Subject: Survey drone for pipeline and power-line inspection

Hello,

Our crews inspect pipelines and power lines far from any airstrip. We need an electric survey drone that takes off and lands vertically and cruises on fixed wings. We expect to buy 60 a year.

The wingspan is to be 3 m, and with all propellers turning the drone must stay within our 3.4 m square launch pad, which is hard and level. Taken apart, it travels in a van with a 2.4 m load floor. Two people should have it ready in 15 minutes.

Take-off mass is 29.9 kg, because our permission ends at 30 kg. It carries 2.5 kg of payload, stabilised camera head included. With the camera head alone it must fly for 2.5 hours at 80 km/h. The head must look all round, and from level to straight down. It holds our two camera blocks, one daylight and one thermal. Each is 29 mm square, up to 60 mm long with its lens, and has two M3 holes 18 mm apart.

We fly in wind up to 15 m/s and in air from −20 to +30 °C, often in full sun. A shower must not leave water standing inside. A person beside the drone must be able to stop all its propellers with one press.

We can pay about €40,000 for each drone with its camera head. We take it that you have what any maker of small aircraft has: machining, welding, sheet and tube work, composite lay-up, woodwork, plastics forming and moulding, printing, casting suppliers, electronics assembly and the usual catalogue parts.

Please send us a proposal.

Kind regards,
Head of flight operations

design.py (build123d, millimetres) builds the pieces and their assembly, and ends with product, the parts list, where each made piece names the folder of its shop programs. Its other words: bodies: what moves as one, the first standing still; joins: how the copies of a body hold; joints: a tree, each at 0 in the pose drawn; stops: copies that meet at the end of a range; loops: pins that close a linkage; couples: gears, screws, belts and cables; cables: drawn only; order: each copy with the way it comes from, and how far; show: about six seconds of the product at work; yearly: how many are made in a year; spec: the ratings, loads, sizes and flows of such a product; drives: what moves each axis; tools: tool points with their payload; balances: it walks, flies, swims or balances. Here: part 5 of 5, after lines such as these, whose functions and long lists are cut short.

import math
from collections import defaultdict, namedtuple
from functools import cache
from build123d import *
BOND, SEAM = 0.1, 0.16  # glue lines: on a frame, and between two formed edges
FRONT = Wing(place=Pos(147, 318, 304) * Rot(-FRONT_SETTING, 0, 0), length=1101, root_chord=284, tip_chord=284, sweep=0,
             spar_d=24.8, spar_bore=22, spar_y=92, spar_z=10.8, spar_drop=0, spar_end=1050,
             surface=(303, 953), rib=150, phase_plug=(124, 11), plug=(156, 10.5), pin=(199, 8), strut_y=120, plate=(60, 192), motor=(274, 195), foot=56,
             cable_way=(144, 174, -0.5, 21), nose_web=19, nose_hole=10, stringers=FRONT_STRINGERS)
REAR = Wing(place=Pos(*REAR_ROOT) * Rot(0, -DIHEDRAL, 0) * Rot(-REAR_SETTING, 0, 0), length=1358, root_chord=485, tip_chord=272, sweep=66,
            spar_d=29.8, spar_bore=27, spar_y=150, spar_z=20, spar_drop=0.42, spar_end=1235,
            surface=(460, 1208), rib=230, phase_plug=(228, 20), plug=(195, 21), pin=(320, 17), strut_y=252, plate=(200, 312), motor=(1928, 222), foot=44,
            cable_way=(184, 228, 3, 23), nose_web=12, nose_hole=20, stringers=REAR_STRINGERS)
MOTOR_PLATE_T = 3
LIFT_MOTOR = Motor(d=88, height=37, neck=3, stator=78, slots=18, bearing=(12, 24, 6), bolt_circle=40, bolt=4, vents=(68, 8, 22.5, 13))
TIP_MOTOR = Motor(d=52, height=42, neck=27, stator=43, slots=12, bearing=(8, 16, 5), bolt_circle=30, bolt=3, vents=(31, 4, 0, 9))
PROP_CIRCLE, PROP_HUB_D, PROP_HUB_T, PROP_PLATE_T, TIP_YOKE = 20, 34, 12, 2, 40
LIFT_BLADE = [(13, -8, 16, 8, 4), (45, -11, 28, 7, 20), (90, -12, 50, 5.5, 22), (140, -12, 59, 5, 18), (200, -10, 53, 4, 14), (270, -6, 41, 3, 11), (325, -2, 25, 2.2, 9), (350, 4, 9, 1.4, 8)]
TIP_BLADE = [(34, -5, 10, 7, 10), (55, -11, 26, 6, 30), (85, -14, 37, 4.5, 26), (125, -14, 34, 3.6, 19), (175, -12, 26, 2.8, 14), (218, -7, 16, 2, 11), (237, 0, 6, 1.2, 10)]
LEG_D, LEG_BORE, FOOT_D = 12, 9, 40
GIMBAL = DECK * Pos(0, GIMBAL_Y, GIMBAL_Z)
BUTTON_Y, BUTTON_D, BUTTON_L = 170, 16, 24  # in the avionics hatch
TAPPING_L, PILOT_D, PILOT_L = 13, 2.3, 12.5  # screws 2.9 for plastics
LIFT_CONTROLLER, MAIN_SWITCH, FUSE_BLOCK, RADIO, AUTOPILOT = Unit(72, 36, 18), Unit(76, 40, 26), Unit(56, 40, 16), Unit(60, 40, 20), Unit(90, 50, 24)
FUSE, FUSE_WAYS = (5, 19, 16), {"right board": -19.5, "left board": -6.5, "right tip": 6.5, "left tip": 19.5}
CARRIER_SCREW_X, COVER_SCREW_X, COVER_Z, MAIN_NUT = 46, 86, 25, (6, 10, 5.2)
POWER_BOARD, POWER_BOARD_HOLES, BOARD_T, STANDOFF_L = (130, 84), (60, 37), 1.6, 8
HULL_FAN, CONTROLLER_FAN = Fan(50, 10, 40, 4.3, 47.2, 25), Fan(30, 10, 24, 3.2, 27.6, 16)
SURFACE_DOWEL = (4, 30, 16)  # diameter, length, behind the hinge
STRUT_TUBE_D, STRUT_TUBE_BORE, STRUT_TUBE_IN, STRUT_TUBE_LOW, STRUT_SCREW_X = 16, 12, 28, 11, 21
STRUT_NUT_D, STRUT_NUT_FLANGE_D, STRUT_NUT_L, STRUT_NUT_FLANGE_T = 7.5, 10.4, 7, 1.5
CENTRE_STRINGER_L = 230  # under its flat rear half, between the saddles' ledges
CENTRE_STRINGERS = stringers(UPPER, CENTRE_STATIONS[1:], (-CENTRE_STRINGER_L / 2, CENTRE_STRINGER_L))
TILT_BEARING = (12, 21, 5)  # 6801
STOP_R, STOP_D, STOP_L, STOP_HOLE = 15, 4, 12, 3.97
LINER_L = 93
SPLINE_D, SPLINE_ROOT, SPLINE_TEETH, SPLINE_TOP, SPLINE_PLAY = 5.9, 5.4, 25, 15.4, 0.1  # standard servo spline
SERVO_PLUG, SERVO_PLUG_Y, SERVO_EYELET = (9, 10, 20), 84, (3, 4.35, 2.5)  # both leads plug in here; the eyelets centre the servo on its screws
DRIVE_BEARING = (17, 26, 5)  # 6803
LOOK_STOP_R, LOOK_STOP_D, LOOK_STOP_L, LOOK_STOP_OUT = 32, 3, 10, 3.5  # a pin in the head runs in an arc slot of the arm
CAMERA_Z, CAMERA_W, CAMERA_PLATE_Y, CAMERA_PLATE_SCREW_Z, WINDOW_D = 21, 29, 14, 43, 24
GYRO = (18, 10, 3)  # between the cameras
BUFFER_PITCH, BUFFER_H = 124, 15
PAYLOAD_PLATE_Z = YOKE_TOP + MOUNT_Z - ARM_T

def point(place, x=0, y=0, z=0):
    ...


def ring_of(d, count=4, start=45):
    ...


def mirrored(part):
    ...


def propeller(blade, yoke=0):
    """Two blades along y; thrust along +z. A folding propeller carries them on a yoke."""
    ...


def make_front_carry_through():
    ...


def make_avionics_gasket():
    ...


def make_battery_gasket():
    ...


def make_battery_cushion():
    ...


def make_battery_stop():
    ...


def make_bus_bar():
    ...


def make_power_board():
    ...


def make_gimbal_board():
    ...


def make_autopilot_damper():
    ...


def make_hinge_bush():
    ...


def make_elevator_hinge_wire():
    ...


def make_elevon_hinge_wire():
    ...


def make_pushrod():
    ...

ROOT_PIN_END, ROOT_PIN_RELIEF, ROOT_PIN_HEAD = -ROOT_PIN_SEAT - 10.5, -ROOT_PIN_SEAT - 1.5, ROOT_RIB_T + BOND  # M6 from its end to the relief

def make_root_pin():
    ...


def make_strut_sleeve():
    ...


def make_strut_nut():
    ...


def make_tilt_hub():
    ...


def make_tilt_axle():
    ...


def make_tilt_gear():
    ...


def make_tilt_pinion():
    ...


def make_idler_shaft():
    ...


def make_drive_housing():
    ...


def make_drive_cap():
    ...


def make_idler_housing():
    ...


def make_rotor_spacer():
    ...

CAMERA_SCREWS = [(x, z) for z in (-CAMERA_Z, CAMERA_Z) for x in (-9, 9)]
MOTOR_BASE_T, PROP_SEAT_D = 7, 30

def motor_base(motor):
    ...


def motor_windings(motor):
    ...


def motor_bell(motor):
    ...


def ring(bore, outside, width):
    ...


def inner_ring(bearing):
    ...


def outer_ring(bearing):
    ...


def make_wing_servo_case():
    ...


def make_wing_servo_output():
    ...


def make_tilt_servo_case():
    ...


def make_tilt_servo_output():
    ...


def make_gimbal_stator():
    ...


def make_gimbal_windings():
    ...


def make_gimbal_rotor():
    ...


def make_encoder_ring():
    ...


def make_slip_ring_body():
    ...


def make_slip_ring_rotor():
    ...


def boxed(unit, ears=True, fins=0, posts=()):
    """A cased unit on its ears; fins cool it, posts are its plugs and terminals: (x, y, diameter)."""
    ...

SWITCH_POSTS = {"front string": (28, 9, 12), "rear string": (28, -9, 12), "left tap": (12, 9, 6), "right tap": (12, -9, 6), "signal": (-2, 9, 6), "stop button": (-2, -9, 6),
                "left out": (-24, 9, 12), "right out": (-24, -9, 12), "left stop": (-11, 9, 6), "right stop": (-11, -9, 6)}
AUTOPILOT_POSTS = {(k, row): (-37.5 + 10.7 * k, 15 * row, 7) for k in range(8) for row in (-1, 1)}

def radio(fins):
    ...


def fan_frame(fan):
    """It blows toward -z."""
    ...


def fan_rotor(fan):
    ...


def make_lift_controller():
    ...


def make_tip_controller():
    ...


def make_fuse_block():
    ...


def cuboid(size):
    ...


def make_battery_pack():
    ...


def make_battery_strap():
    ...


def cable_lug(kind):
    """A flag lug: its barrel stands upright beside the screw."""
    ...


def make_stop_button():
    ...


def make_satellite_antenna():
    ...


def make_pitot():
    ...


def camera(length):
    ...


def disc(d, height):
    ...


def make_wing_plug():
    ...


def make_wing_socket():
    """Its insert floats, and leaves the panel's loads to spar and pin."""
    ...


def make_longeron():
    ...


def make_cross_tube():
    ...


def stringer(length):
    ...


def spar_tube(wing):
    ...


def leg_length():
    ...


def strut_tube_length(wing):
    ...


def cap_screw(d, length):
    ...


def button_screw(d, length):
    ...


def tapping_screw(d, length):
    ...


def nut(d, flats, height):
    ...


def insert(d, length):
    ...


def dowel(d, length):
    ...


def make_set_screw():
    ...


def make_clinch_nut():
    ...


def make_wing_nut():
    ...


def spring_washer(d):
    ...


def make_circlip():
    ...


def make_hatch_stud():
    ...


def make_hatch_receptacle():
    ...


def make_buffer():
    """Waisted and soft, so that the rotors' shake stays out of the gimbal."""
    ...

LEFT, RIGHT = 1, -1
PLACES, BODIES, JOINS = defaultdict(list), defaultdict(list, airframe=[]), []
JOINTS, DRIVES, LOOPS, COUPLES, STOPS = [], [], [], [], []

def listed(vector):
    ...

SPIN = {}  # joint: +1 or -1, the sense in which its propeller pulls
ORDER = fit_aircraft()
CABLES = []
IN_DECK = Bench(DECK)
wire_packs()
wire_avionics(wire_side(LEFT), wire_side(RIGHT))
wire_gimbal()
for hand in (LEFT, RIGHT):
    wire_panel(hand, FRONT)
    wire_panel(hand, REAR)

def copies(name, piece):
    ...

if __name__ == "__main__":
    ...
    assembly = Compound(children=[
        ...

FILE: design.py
        *copies("Idler shaft", make_idler_shaft()),  # Idler shaft
        *copies("Drive housing", make_drive_housing()),  # Drive housing
        *copies("Drive cap", make_drive_cap()),  # Drive cap
        *copies("Idler housing", make_idler_housing()),  # Idler housing
        *copies("Rotor spacer", make_rotor_spacer()),  # Rotor spacer
        *copies("Tilt axle", make_tilt_axle()),  # Tilt axle
        *copies("Tilt hub", make_tilt_hub()),  # Tilt hub
        *copies("Tilt gear", make_tilt_gear()),  # Tilt gear
        *copies("Strut sleeve", make_strut_sleeve()),  # Strut sleeve
        *copies("Strut nut", make_strut_nut()),  # Strut nut
        *copies("Front carry-through", make_front_carry_through()),  # Front carry-through
        *copies("Tilt pinion", make_tilt_pinion()),  # Tilt pinion
        *copies("Hinge bush", make_hinge_bush()),  # Hinge bush
        *copies("Pushrod", make_pushrod()),  # Pushrod
        *copies("Elevator hinge wire", make_elevator_hinge_wire()),  # Elevator hinge wire
        *copies("Elevon hinge wire", make_elevon_hinge_wire()),  # Elevon hinge wire
        *copies("Root pin", make_root_pin()),  # Root pin
        *copies("Bus bar", make_bus_bar()),  # Bus bar
        *copies("Avionics gasket", make_avionics_gasket()),  # Avionics gasket
        *copies("Battery gasket", make_battery_gasket()),  # Battery gasket
        *copies("Autopilot damper", make_autopilot_damper()),  # Autopilot damper
        *copies("Battery cushion", make_battery_cushion()),  # Battery cushion
        *copies("Battery stop", make_battery_stop()),  # Battery stop
        *copies("Power board", make_power_board()),  # Power board
        *copies("Gimbal board", make_gimbal_board()),  # Gimbal board
        *copies("Longeron", make_longeron()),  # Longeron
        *copies("Cross tube", make_cross_tube()),  # Cross tube
        *copies("Stringer 230", stringer(CENTRE_STRINGER_L)),  # Stringer 230
        *copies("Stringer 240", stringer(240)),  # Stringer 240
        *copies("Stringer 295", stringer(295)),  # Stringer 295
        *copies("Stringer 375", stringer(375)),  # Stringer 375
        *copies("Stringer 450", stringer(450)),  # Stringer 450
        *copies("Stringer 500", stringer(500)),  # Stringer 500
        *copies("Stringer 515", stringer(515)),  # Stringer 515
        *copies("Stringer 750", stringer(750)),  # Stringer 750
        *copies("Stringer 1075", stringer(1075)),  # Stringer 1075
        *copies("Stringer 1325", stringer(1325)),  # Stringer 1325
        *copies("Leg", ring(LEG_BORE, LEG_D, leg_length())),  # Leg
        *copies("Front spar", spar_tube(FRONT)),  # Front spar
        *copies("Rear spar", spar_tube(REAR)),  # Rear spar
        *copies("Front strut tube", ring(STRUT_TUBE_BORE, STRUT_TUBE_D, strut_tube_length(FRONT))),  # Front strut tube
        *copies("Rear strut tube", ring(STRUT_TUBE_BORE, STRUT_TUBE_D, strut_tube_length(REAR))),  # Rear strut tube
        *copies("Surface joiner", disc(*SURFACE_DOWEL[:2])),  # Surface joiner
        *copies("Lift motor base", motor_base(LIFT_MOTOR)),  # Lift motor base
        *copies("Lift motor windings", motor_windings(LIFT_MOTOR)),  # Lift motor windings
        *copies("Lift motor bell", motor_bell(LIFT_MOTOR)),  # Lift motor bell
        *copies("Lift motor bearing", ring(*LIFT_MOTOR.bearing)),  # Lift motor bearing
        *copies("Tip motor base", motor_base(TIP_MOTOR)),  # Tip motor base
        *copies("Tip motor windings", motor_windings(TIP_MOTOR)),  # Tip motor windings
        *copies("Tip motor bell", motor_bell(TIP_MOTOR)),  # Tip motor bell
        *copies("Tip motor bearing", ring(*TIP_MOTOR.bearing)),  # Tip motor bearing
        *copies("Clockwise lift propeller", propeller(LIFT_BLADE)),  # Clockwise lift propeller
        *copies("Anticlockwise lift propeller", mirrored(propeller(LIFT_BLADE))),  # Anticlockwise lift propeller
        *copies("Left tip propeller", propeller(TIP_BLADE, TIP_YOKE)),  # Left tip propeller
        *copies("Right tip propeller", mirrored(propeller(TIP_BLADE, TIP_YOKE))),  # Right tip propeller
        *copies("Wing servo case", make_wing_servo_case()),  # Wing servo case
        *copies("Wing servo output", make_wing_servo_output()),  # Wing servo output
        *copies("Tilt servo case", make_tilt_servo_case()),  # Tilt servo case
        *copies("Tilt servo output", make_tilt_servo_output()),  # Tilt servo output
        *copies("Tilt servo eyelet", ring(*SERVO_EYELET)),  # Tilt servo eyelet
        *copies("Tilt servo plug", cuboid(SERVO_PLUG)),  # Tilt servo plug
        *copies("Gimbal stator", make_gimbal_stator()),  # Gimbal stator
        *copies("Gimbal windings", make_gimbal_windings()),  # Gimbal windings
        *copies("Gimbal rotor", make_gimbal_rotor()),  # Gimbal rotor
        *copies("Encoder ring", make_encoder_ring()),  # Encoder ring
        *copies("Encoder reader", ring(24, 30, 3)),  # Encoder reader
        *copies("Slip ring body", make_slip_ring_body()),  # Slip ring body
        *copies("Slip ring rotor", make_slip_ring_rotor()),  # Slip ring rotor
        *copies("Daylight camera", camera(42)),  # Daylight camera
        *copies("Thermal camera", camera(34)),  # Thermal camera
        *copies("Head gyro", cuboid(GYRO)),  # Head gyro
        *copies("Daylight window", disc(WINDOW_D, 2)),  # Daylight window
        *copies("Infrared window", disc(WINDOW_D, 2)),  # Infrared window
        *copies("Cable liner", ring(7, 8, LINER_L)),  # Cable liner
        *copies("Lead bush", ring(7, TIP_MOTOR.vents[3] - BOND, MOTOR_PLATE_T + 2)),  # Lead bush
        *copies("Battery pack", make_battery_pack()),  # Battery pack
        *copies("Battery strap", make_battery_strap()),  # Battery strap
        *copies("Main switch", boxed(MAIN_SWITCH, posts=SWITCH_POSTS.values())),  # Main switch
        *copies("Fuse block", make_fuse_block()),  # Fuse block
        *copies("Tip fuse", cuboid(FUSE)),  # Tip fuse
        *copies("Board fuse", cuboid(FUSE)),  # Board fuse
        *copies("Stop button", make_stop_button()),  # Stop button
        *copies("Stop button nut", nut(BUTTON_D, 19, 3)),  # Stop button nut
        *copies("Large cable lug", cable_lug("Large")),  # Large cable lug
        *copies("Medium cable lug", cable_lug("Medium")),  # Medium cable lug
        *copies("Small cable lug", cable_lug("Small")),  # Small cable lug
        *copies("Lift controller", make_lift_controller()),  # Lift controller
        *copies("Lift controller fan", fan_rotor(CONTROLLER_FAN)),  # Lift controller fan
        *copies("Hull fan frame", fan_frame(HULL_FAN)),  # Hull fan frame
        *copies("Hull fan rotor", fan_rotor(HULL_FAN)),  # Hull fan rotor
        *copies("Tip controller", make_tip_controller()),  # Tip controller
        *copies("Autopilot", boxed(AUTOPILOT, ears=False, posts=AUTOPILOT_POSTS.values())),  # Autopilot
        *copies("Data radio", radio(fins=0)),  # Data radio
        *copies("Video radio", radio(fins=5)),  # Video radio
        *copies("Satellite antenna", make_satellite_antenna()),  # Satellite antenna
        *copies("Pitot", make_pitot()),  # Pitot
        *copies("Wing plug", make_wing_plug()),  # Wing plug
        *copies("Wing socket", make_wing_socket()),  # Wing socket
        *copies("Phase plug", make_wing_plug()),  # Phase plug
        *copies("Phase socket", make_wing_socket()),  # Phase socket
        *copies("Hatch stud", make_hatch_stud()),  # Hatch stud
        *copies("Hatch receptacle", make_hatch_receptacle()),  # Hatch receptacle
        *copies("Rubber buffer", make_buffer()),  # Rubber buffer
        *copies("Tilt bearing inner ring", inner_ring(TILT_BEARING)),  # Tilt bearing inner ring
        *copies("Tilt bearing outer ring", outer_ring(TILT_BEARING)),  # Tilt bearing outer ring
        *copies("Gimbal bearing inner ring", inner_ring(DRIVE_BEARING)),  # Gimbal bearing inner ring
        *copies("Gimbal bearing outer ring", outer_ring(DRIVE_BEARING)),  # Gimbal bearing outer ring
        *copies("Button screw M3x6", button_screw(3, 6)),  # Button screw M3x6
        *copies("Button screw M3x8", button_screw(3, 8)),  # Button screw M3x8
        *copies("Button screw M3x20", button_screw(3, 20)),  # Button screw M3x20
        *copies("Button screw M4x6", button_screw(4, 6)),  # Button screw M4x6
        *copies("Button screw M4x8", button_screw(4, 8)),  # Button screw M4x8
        *copies("Button screw M4x12", button_screw(4, 12)),  # Button screw M4x12
        *copies("Button screw M4x14", button_screw(4, 14)),  # Button screw M4x14
        *copies("Button screw M6x16", button_screw(6, 16)),  # Button screw M6x16
        *copies("Cap screw M2x5", cap_screw(2, 5)),  # Cap screw M2x5
        *copies("Cap screw M3x8", cap_screw(3, 8)),  # Cap screw M3x8
        *copies("Cap screw M3x12", cap_screw(3, 12)),  # Cap screw M3x12
        *copies("Cap screw M3x16", cap_screw(3, 16)),  # Cap screw M3x16
        *copies("Tapping screw", tapping_screw(2.9, TAPPING_L)),  # Tapping screw
        *copies("Fan screw", tapping_screw(3.9, 19)),  # Fan screw
        *copies("Long small tapping screw", tapping_screw(2.2, 9.5)),  # Long small tapping screw
        *copies("Small tapping screw", tapping_screw(2.2, 6.5)),  # Small tapping screw
        *copies("Insert M3x6", insert(3, 6)),  # Insert M3x6
        *copies("Insert M4x8", insert(4, 8)),  # Insert M4x8
        *copies("Standoff", ring(3, 4.2, STANDOFF_L)),  # Standoff
        *copies("Clinch nut", make_clinch_nut()),  # Clinch nut
        *copies("Set screw", make_set_screw()),  # Set screw
        *copies("Spring washer M4", spring_washer(4)),  # Spring washer M4
        *copies("Spring washer M6", spring_washer(6)),  # Spring washer M6
        *copies("Nut M6", nut(*MAIN_NUT)),  # Nut M6
        *copies("Wing nut", make_wing_nut()),  # Wing nut
        *copies("Axle circlip", make_circlip()),  # Axle circlip
        *copies("Horn pin", dowel(2, 10)),  # Horn pin
        *copies("Servo arm pin", dowel(2, 6)),  # Servo arm pin
        *copies("Stop pin", dowel(STOP_D, STOP_L)),  # Stop pin
        *copies("Head stop pin", dowel(LOOK_STOP_D, LOOK_STOP_L)),  # Head stop pin
    ])

GREY, WARM_GREY, BLACK, ANODISED = "#c9cbd1 paint", "#c2bfb9 paint", "#1c1c1e paint", "black anodised"
LIFT_LABEL = "brushless outrunner motor 7815, 120 KV, 12S 70 A, 130 N, with Hall sensor for parking"
TIP_LABEL = "brushless outrunner motor 4320, 200 KV, 12S 30 A, 1 kW"
WING_SERVO_LABEL = "wing servo 12 mm, digital, metal gears, forked arm, 7.4 V, 1.5 N m"
TILT_SERVO_LABEL = "hobby servo standard 65 g, digital, 270 deg, 3.2 N m"
GIMBAL_MOTOR_LABEL = "frameless torque motor 40 x 8, bore 17, 0.1 N m"
ENCODER_LABEL = "magnetic encoder ring and reader 22, bore 17, absolute 16 bit"
SLIP_RING_LABEL = "capsule slip ring 12.5, one 75 ohm HD-SDI channel and 18 ways of 2 A"
CONTROLLER_LABEL = "brushless speed controller 12S 80 A, CAN, with propeller parking, heat sink and fan motor"
FAN_LABEL = "axial fan 50 x 50 x 10 with brushless motor, 12 V 1.5 W, 18 m3/h"
FASTENER_LABEL = "quarter-turn fastener 3.5, captive stud and spring receptacle"
BUTTON_LABEL = "flat latching push button 16, IP67, with its O-ring, nut and plug"
PITCH = {3: 0.5, 4: 0.7, 6: 1, 16: 1}


def made(material, finish, *names):
    return {name: {"folder": name.lower().replace(" ", "_").replace("-", "_"), "material": material, "finish": finish} for name in names}


def unit(label, material, finish, grams, **more):
    return {"bought": label, "material": material, "finish": finish, "grams": grams, **more}


def carbon(label, grams):
    return unit(f"carbon fibre {label}", "carbon fibre", "#1a1a1c plastic", grams)


def tapped(d, points, start, end, male=False):
    return [{"male": male, "d": d, "pitch": PITCH[d], "from": listed((*p, start)), "to": listed((*p, end))} for p in points]

def propeller_threads(motor):
    return tapped(3, ring_of(PROP_CIRCLE), motor.height + motor.neck, motor.height + motor.neck - 7.5)


CAMERA_THREADS = tapped(3, [(x, 0) for x, _ in CAMERA_SCREWS[:2]], 0, 5.5)
BUFFER_THREADS = tapped(4, [(0, 0)], 0, -10, male=True) + tapped(4, [(0, 0)], BUFFER_H, BUFFER_H - 4)

PIECES = {
    **made("PC", GREY, "Hood", "Mid shell", "Tail shell", "Belly pan", "Tail pan", "Centre skin", "Avionics hatch", "Battery hatch", "Servo hatch",
           "Left front upper skin", "Right front upper skin", "Left front lower skin", "Right front lower skin", "Left rear upper skin", "Right rear upper skin",
           "Left rear lower skin", "Right rear lower skin"),
    **made("PC", "clear", "Front nose strip", "Left rear nose strip", "Right rear nose strip", "Bus cover"),
    **made("PA12", GREY, "Tail block", "Foot", "Front strut", "Left fin", "Right fin", "Left front saddle", "Right front saddle", "Left rear saddle", "Right rear saddle",
           "Left saddle tail", "Right saddle tail", "Left front tip cap", "Right front tip cap", "Left rear tip cap", "Right rear tip cap", "Left inner elevator",
           "Right inner elevator", "Left outer elevator", "Right outer elevator", "Left inner elevon", "Right inner elevon", "Left outer elevon", "Right outer elevon",
           "Left rear strut", "Right rear strut"),
    **made("PA12", WARM_GREY, "Pod", "Pod cover"),
    **made("PA12", BLACK, "Yoke bridge", "Yoke cover", "Head shell", "Head front"),
    **made("PA12", "white plastic", "Nose frame", "Fin rail", "Bus carrier", "Gimbal seat", "Slip ring bracket", "Servo hatch frame", "Left knee block",
           "Right knee block", "Left leg socket", "Right leg socket", "Left front strut socket", "Right front strut socket", "Left rear strut socket",
           "Right rear strut socket", "Mid chine strip", "End chine strip", "Front spar nose", "Rear spar nose"),
    **made("plywood", "plywood", "Leg frame", "Front battery frame", "Rear battery frame", "Knee frame", "Front fin frame", "Rear fin frame", "Front cheek", "Rear cheek",
           "Spar hanger", "Battery tray", "Hatch coaming", "Avionics hatch rim", "Battery hatch rim", "Front root rib", "Front rib", "Front web", "Rear root rib",
           "Rear bay rib", "Rear inner rib", "Rear outer rib", "Rear web", "Front middle rib", "Rear middle rib", "Front nose web", "Rear nose web"),
    **made("aluminium 5052-H32", "aluminium", "Hatch frame", "Front tray", "Rear tray", "Yoke arm", "Camera plate", "Payload plate", "Front servo rib",
           "Rear servo rib"),
    **made("aluminium 5052-H32", ANODISED, "Lift motor plate", "Tip motor plate", "Propeller plate"),
    **made("aluminium 6061-T6", "aluminium", "Rear carry-through", "Drive shaft", "Idler shaft", "Drive housing", "Drive cap", "Idler housing", "Rotor spacer"),
    **made("aluminium 7075-T6", ANODISED, "Tilt axle", "Tilt hub", "Strut sleeve", "Strut nut"),
    **made("aluminium 7075-T6", "aluminium", "Tilt gear", "Front carry-through"),
    **made("brass C360", "brass", "Tilt pinion"),
    **made("phosphor bronze", "bronze", "Hinge bush"),
    **made("stainless steel 304", "stainless steel", "Pushrod", "Elevator hinge wire", "Elevon hinge wire"),
    **made("stainless steel 303", "stainless steel", "Root pin"),
    **made("copper", "tin", "Bus bar"),
    **made("foam", "black foam", "Avionics gasket", "Battery gasket", "Autopilot damper", "Battery cushion", "Battery stop"),
    **made("FR4", "green", "Power board", "Gimbal board"),
    "Longeron": carbon("square tube 10 x 10 x 1", 74),
    "Cross tube": carbon("square tube 10 x 10 x 1", 10.6),
    **{f"Stringer {run.length}": carbon("square tube 3 x 3 x 0.5", round(0.0077 * run.length, 1)) for run in FRONT.stringers + REAR.stringers + CENTRE_STRINGERS},
    "Leg": carbon("tube 12 x 9", 16),
    "Front spar": carbon("tube 24.8 x 22, plies at 0 and 45 deg, ground", 188),
    "Rear spar": carbon("tube 29.8 x 27, plies at 0 and 45 deg, ground", 264),
    "Front strut tube": carbon("tube 16 x 12", 26),
    "Rear strut tube": carbon("tube 16 x 12", 38),
    "Surface joiner": carbon("rod 4", 0.6),
    "Lift motor base": unit(LIFT_LABEL, "aluminium 7075", "black anodised", 70, threads=tapped(LIFT_MOTOR.bolt, ring_of(LIFT_MOTOR.bolt_circle), 0, MOTOR_BASE_T)),
    "Lift motor windings": unit(LIFT_LABEL, "copper on silicon steel", "copper", 255),
    "Lift motor bell": unit(LIFT_LABEL, "aluminium and steel", "black anodised", 175, threads=propeller_threads(LIFT_MOTOR)),
    "Lift motor bearing": unit(LIFT_LABEL, "steel", "steel", 10),
    "Tip motor base": unit(TIP_LABEL, "aluminium 7075", "black anodised", 26, threads=tapped(TIP_MOTOR.bolt, ring_of(TIP_MOTOR.bolt_circle), 0, MOTOR_BASE_T)),
    "Tip motor windings": unit(TIP_LABEL, "copper on silicon steel", "copper", 120),
    "Tip motor bell": unit(TIP_LABEL, "aluminium and steel", "black anodised", 85, threads=propeller_threads(TIP_MOTOR)),
    "Tip motor bearing": unit(TIP_LABEL, "steel", "steel", 4),
    "Clockwise lift propeller": carbon("propeller 28 x 9.2, clockwise", 105),
    "Anticlockwise lift propeller": carbon("propeller 28 x 9.2, anticlockwise", 105),
    "Left tip propeller": carbon("folding propeller 18.5 x 12 on its yoke, clockwise", 58),
    "Right tip propeller": carbon("folding propeller 18.5 x 12 on its yoke, anticlockwise", 58),
    "Wing servo case": unit(WING_SERVO_LABEL, "aluminium", "black anodised", 27),
    "Wing servo output": unit(WING_SERVO_LABEL, "steel", "steel", 2),
    "Tilt servo case": unit(TILT_SERVO_LABEL, "pa6, glass-filled", "black plastic", 63.8),
    "Tilt servo output": unit(TILT_SERVO_LABEL, "brass", "brass", 1.2, threads=tapped(3, [(0, 0)], SPLINE_TOP, SPLINE_TOP - 4.8)),
    "Tilt servo eyelet": unit("mounting eyelet, brass 4.35 x 3 x 2.5", "brass", "brass", 0.16),
    "Tilt servo plug": unit("keyed servo plug and socket, 3 ways, locking", "PA6", "black plastic", 1.5),
    "Gimbal stator": unit(GIMBAL_MOTOR_LABEL, "laminated silicon steel", "steel", 29.5),
    "Gimbal windings": unit(GIMBAL_MOTOR_LABEL, "copper, potted", "copper", 30),
    "Gimbal rotor": unit(GIMBAL_MOTOR_LABEL, "steel ring with neodymium magnets", "nickel", 22.4),
    "Encoder ring": unit(ENCODER_LABEL, "steel", "steel", 4),
    "Encoder reader": unit(ENCODER_LABEL, "FR4", "green", 2),
    "Slip ring body": unit(SLIP_RING_LABEL, "ABS", "black plastic", 8),
    "Slip ring rotor": unit(SLIP_RING_LABEL, "brass", "brass", 2),
    "Daylight camera": unit("block camera 29 x 29, 1080p on HD-SDI, 10 x zoom, 12 V 3 W", "aluminium", "black anodised", 95, threads=CAMERA_THREADS),
    "Thermal camera": unit("thermal camera core 29 x 29, 640 x 512, 19 mm lens, 12 V 1.5 W", "aluminium", "black anodised", 70, threads=CAMERA_THREADS),
    "Head gyro": unit("gyro and accelerometer module, 6 axes, SPI, 3.3 V", "FR4", "green", 1),
    "Daylight window": unit("coated optical window 24 x 2", "glass", "#8f9499 plastic", 2.3),
    "Infrared window": unit("coated chalcogenide glass window 24 x 2", "glass", "#7d62c4 plastic", 4),
    "Cable liner": unit("nylon tube 8 x 7", "PA6", "white plastic", 1.2),
    "Lead bush": unit("nylon cable bush for a 9 hole, bore 7", "PA6", "white plastic", 0.14),
    "Battery pack": unit("semi-solid lithium polymer battery pack 6S 22.2 V 30 Ah 5C, with protection board, thermistor and lifting loop", "lithium polymer cells", "dark grey plastic", 2600),
    "Battery strap": unit("hook and loop strap 25", "fabric", "black fabric", 14, flexible=True),
    "Main switch": unit("solid-state main switch 60 V 250 A with fuse, pre-charge, current sensor, two unswitched taps and three inputs for stop buttons", "aluminium", "black anodised", 150),
    "Fuse block": unit("fuse holder with a spring clip for each of 4 ATO blade fuses, separate circuits, 58 V 40 A", "PA6", "black plastic", 45),
    "Tip fuse": unit("ATO blade fuse 58 V 35 A", "PA6", "#1f9e96 plastic", 1.4),
    "Board fuse": unit("ATO blade fuse 58 V 7.5 A", "PA6", "brown plastic", 1.4),
    "Stop button": unit(BUTTON_LABEL, "stainless steel", "stainless steel", 14, threads=tapped(BUTTON_D, [(0, 0)], 0, -16, male=True)),
    "Stop button nut": unit(BUTTON_LABEL, "brass", "nickel", 2.5, threads=tapped(BUTTON_D, [(0, 0)], 0, 3)),
    "Large cable lug": unit("flag cable lug M6, 16 mm2", "copper", "tin", 6),
    "Medium cable lug": unit("flag cable lug M4, 4 to 6 mm2", "copper", "tin", 3),
    "Small cable lug": unit("flag cable lug M4, 1.5 to 2.5 mm2", "copper", "tin", 2.7),
    "Lift controller": unit(CONTROLLER_LABEL, "aluminium", "black anodised", 99),
    "Lift controller fan": unit(CONTROLLER_LABEL, "pbt, glass-filled", "dark grey plastic", 3),
    "Hull fan frame": unit(FAN_LABEL, "pbt, glass-filled", "black plastic", 13.9),
    "Hull fan rotor": unit(FAN_LABEL, "pbt, glass-filled, on a steel ring magnet", "dark grey plastic", 9.6),
    "Tip controller": unit("brushless speed controller 12S 40 A, CAN, potted, with heat sink and keyed sockets", "aluminium", "black anodised", 32),
    "Autopilot": unit("autopilot with two inertial units, barometer and two supply inputs, 5 V 3 W", "aluminium", "orange anodised", 110),
    "Data radio": unit("telemetry radio 868 MHz with aerial, 12 V 4 W", "aluminium", "aluminium", 60),
    "Video radio": unit("video transmitter 2.4 GHz with aerial, HD-SDI and composite inputs, 12 V 8 W", "aluminium", "aluminium", 75),
    "Satellite antenna": unit("GNSS receiver with antenna and compass, 5 V 1 W", "ABS", "black plastic", 48),
    "Pitot": unit("pitot tube 6 with airspeed sensor, 5 V", "aluminium", "aluminium", 18),
    "Wing plug": unit("keyed blind-mate plug 22, 2 contacts of 35 A and 8 of 5 A", "PA6", "black plastic", 11),
    "Wing socket": unit("keyed blind-mate socket 22 with floating insert, 2 contacts of 35 A and 8 of 5 A", "PA6", "black plastic", 11),
    "Phase plug": unit("keyed blind-mate plug 22, 3 contacts of 75 A and 3 of 1 A", "PA6", "black plastic", 12),
    "Phase socket": unit("keyed blind-mate socket 22 with floating insert, 3 contacts of 75 A and 3 of 1 A", "PA6", "black plastic", 12),
    "Hatch stud": unit(FASTENER_LABEL, "stainless steel", "stainless steel", 1.1),
    "Hatch receptacle": unit(FASTENER_LABEL, "stainless steel", "stainless steel", 1.3),
    "Rubber buffer": unit("rubber buffer mount 15 x 15 M4, waisted to 8.5, stud 10 mm and tapped hole", "rubber, 40 shore a", "black rubber", 6.9, threads=BUFFER_THREADS),
    "Tilt bearing inner ring": {"bought": "BEARING 6801"},
    "Tilt bearing outer ring": {"bought": "BEARING 6801"},
    "Gimbal bearing inner ring": {"bought": "BEARING 6803"},
    "Gimbal bearing outer ring": {"bought": "BEARING 6803"},
    "Button screw M3x6": {"bought": "ISO7380 M3x6"},
    "Button screw M3x8": {"bought": "ISO7380 M3x8"},
    "Button screw M3x20": {"bought": "ISO7380 M3x20"},
    "Button screw M4x6": {"bought": "ISO7380 M4x6"},
    "Button screw M4x8": {"bought": "ISO7380 M4x8"},
    "Button screw M4x12": {"bought": "ISO7380 M4x12"},
    "Button screw M4x14": {"bought": "ISO7380 M4x14"},
    "Button screw M6x16": {"bought": "ISO7380 M6x16"},
    "Cap screw M2x5": {"bought": "ISO4762 M2x5"},
    "Cap screw M3x8": {"bought": "ISO4762 M3x8"},
    "Cap screw M3x12": {"bought": "ISO4762 M3x12"},
    "Cap screw M3x16": {"bought": "ISO4762 M3x16"},
    "Tapping screw": {"bought": "TAPPING 2.9x13"},
    "Fan screw": {"bought": "TAPPING 3.9x19"},
    "Long small tapping screw": {"bought": "TAPPING 2.2x9.5"},
    "Small tapping screw": {"bought": "TAPPING 2.2x6.5"},
    "Insert M3x6": {"bought": "INSERT M3x6"},
    "Insert M4x8": {"bought": "INSERT M4x8"},
    "Standoff": {"bought": "STANDOFF M3x8"},
    "Clinch nut": {"bought": "CLINCH M3"},
    "Set screw": {"bought": "ISO4026 M3x4"},
    "Spring washer M4": unit("spring lock washer M4, DIN 127 B, 4.1 x 7.6 x 0.9", "zinc steel", "zinc steel", 0.186),
    "Spring washer M6": unit("spring lock washer M6, DIN 127 B, 6.1 x 11.8 x 1.6", "zinc steel", "zinc steel", 0.855),
    "Nut M6": {"bought": "ISO4032 M6"},
    "Wing nut": unit("wing nut M6 with nylon insert and captive washer", "stainless steel", "stainless steel", 9, threads=tapped(6, [(0, 0)], 1.6, 10)),
    "Axle circlip": unit("shaft circlip DIN 471 12 x 1, groove 11.5 x 1.1", "spring steel", "blackened spring steel", 0.496, flexible=True),
    "Horn pin": {"bought": "ISO2338 2x10"},
    "Servo arm pin": {"bought": "ISO2338 2x6"},
    "Stop pin": {"bought": "ISO2338 4x12"},
    "Head stop pin": {"bought": "ISO2338 3x10"},
}
PIECES["Root pin"]["threads"] = [{"male": True, "d": 6, "pitch": 1, "from": [0, 0, ROOT_PIN_END], "to": [0, 0, ROOT_PIN_RELIEF]}]
PIECES["Strut nut"]["threads"] = tapped(4, [(0, 0)], -STRUT_NUT_L, STRUT_NUT_FLANGE_T)


def flight(seconds, lift_turns, tip_turns, tilt, elevator=0, roll=0, pan=0, look_down=0):
    move = {name: 360 * sense * (tip_turns if "tip" in name else lift_turns) for name, sense in SPIN.items()}
    for hand, side in (("left", LEFT), ("right", RIGHT)):
        move |= {f"{hand} pod tilt": tilt, f"{hand} elevator": elevator, f"{hand} elevon": side * roll - elevator / 2}
    return {"move": move | {"camera pan": pan, "camera tilt": look_down}, "seconds": seconds}


product = {
    "name": "VTOL survey aircraft",
    "yearly": 60,
    "pieces": PIECES,
    "bodies": dict(BODIES),
    "joins": JOINS,
    "joints": JOINTS,
    "stops": STOPS,
    "loops": LOOPS,
    "couples": COUPLES,
    "drives": DRIVES,
    "tools": [{"on": "Payload plate-1", "at": listed(point(GIMBAL, z=PAYLOAD_PLATE_Z)), "payload_kg": 2.5}],  # an estimate, of which the gimbal takes 1 kg
    "balances": True,
    # Propulsion, 44.4 V, 110 A in the hover and held to 200 A by the autopilot: two strings of two packs, through the main switch (fuse,
    #   pre-charge, current sensor) and two 16 mm2 leads to the plus bar; back by the minus bar. The stop buttons in the avionics hatch and on both rear wing tips and the
    #   autopilot's motor stop open the switch, which stops the six motors and nothing else.
    #   From the bars: four lift controllers (70 A each, with their own fans); two tip controllers (30 A each, through a 35 A fuse, root plug and tilt axle).
    # Flight controls, 44.4 V, twice 3 A: a left and a right power board, each from a tap ahead of the switch through its own 7.5 A fuse; back by the minus bar.
    #   They are live as long as the packs are plugged in. Each board gives:
    #   5 V 3 A to one of the autopilot's two inputs, and through it to the satellite receiver and the pitot;
    #   7.4 V 5 A to its side's tilt servo (3.5 A at stall), and another 7.4 V 5 A to its side's two wing servos (2 A each), straight to the root sockets;
    #   12 V 3 A: on the left to the data radio and the hull fan, on the right to the video radio and the gimbal board.
    #   Each voltage has a plug of its own, so that no lead fits another rail: JST PH, 4 poles, for 5 V; VH, 2 poles, for 7.4 V; XH, 2 poles, for 12 V.
    # Each lift motor: three phases in one sleeve from its controller, through its own root plug and the strut tube. Each tip motor: the same within its pod.
    #   Beside each lift motor's phases runs the lead of its Hall sensor, by which the controller parks the blades: 5 V, ground and signal, on that plug's small contacts.
    # Autopilot: CAN to the six controllers, the main switch and the gimbal board; pulses to the six servos; serial to the data radio.
    # Gimbal board: pan motor and pan encoder directly; tilt motor, tilt encoder, the head's gyro and a serial port for each camera through the slip ring.
    #   Video: HD-SDI on the slip ring's coaxial channel and composite on a screened pair, from there straight to the video radio.
    "cables": CABLES,
    "order": ORDER,
    "show": [flight(1, 0, 0, 90), flight(1.5, 4, 4, 90, pan=-60, look_down=30), flight(1.5, 7, 8, 0, elevator=14), flight(1, 7, 11, 0, roll=18, pan=90, look_down=85),
             flight(1, 7, 14, 0, elevator=-12, roll=-12, pan=200, look_down=45), flight(1.5, 11, 17, 95)],
    "spec": {"size": [3000, None, None], "grams": 29900, "volts": 44.4},
}
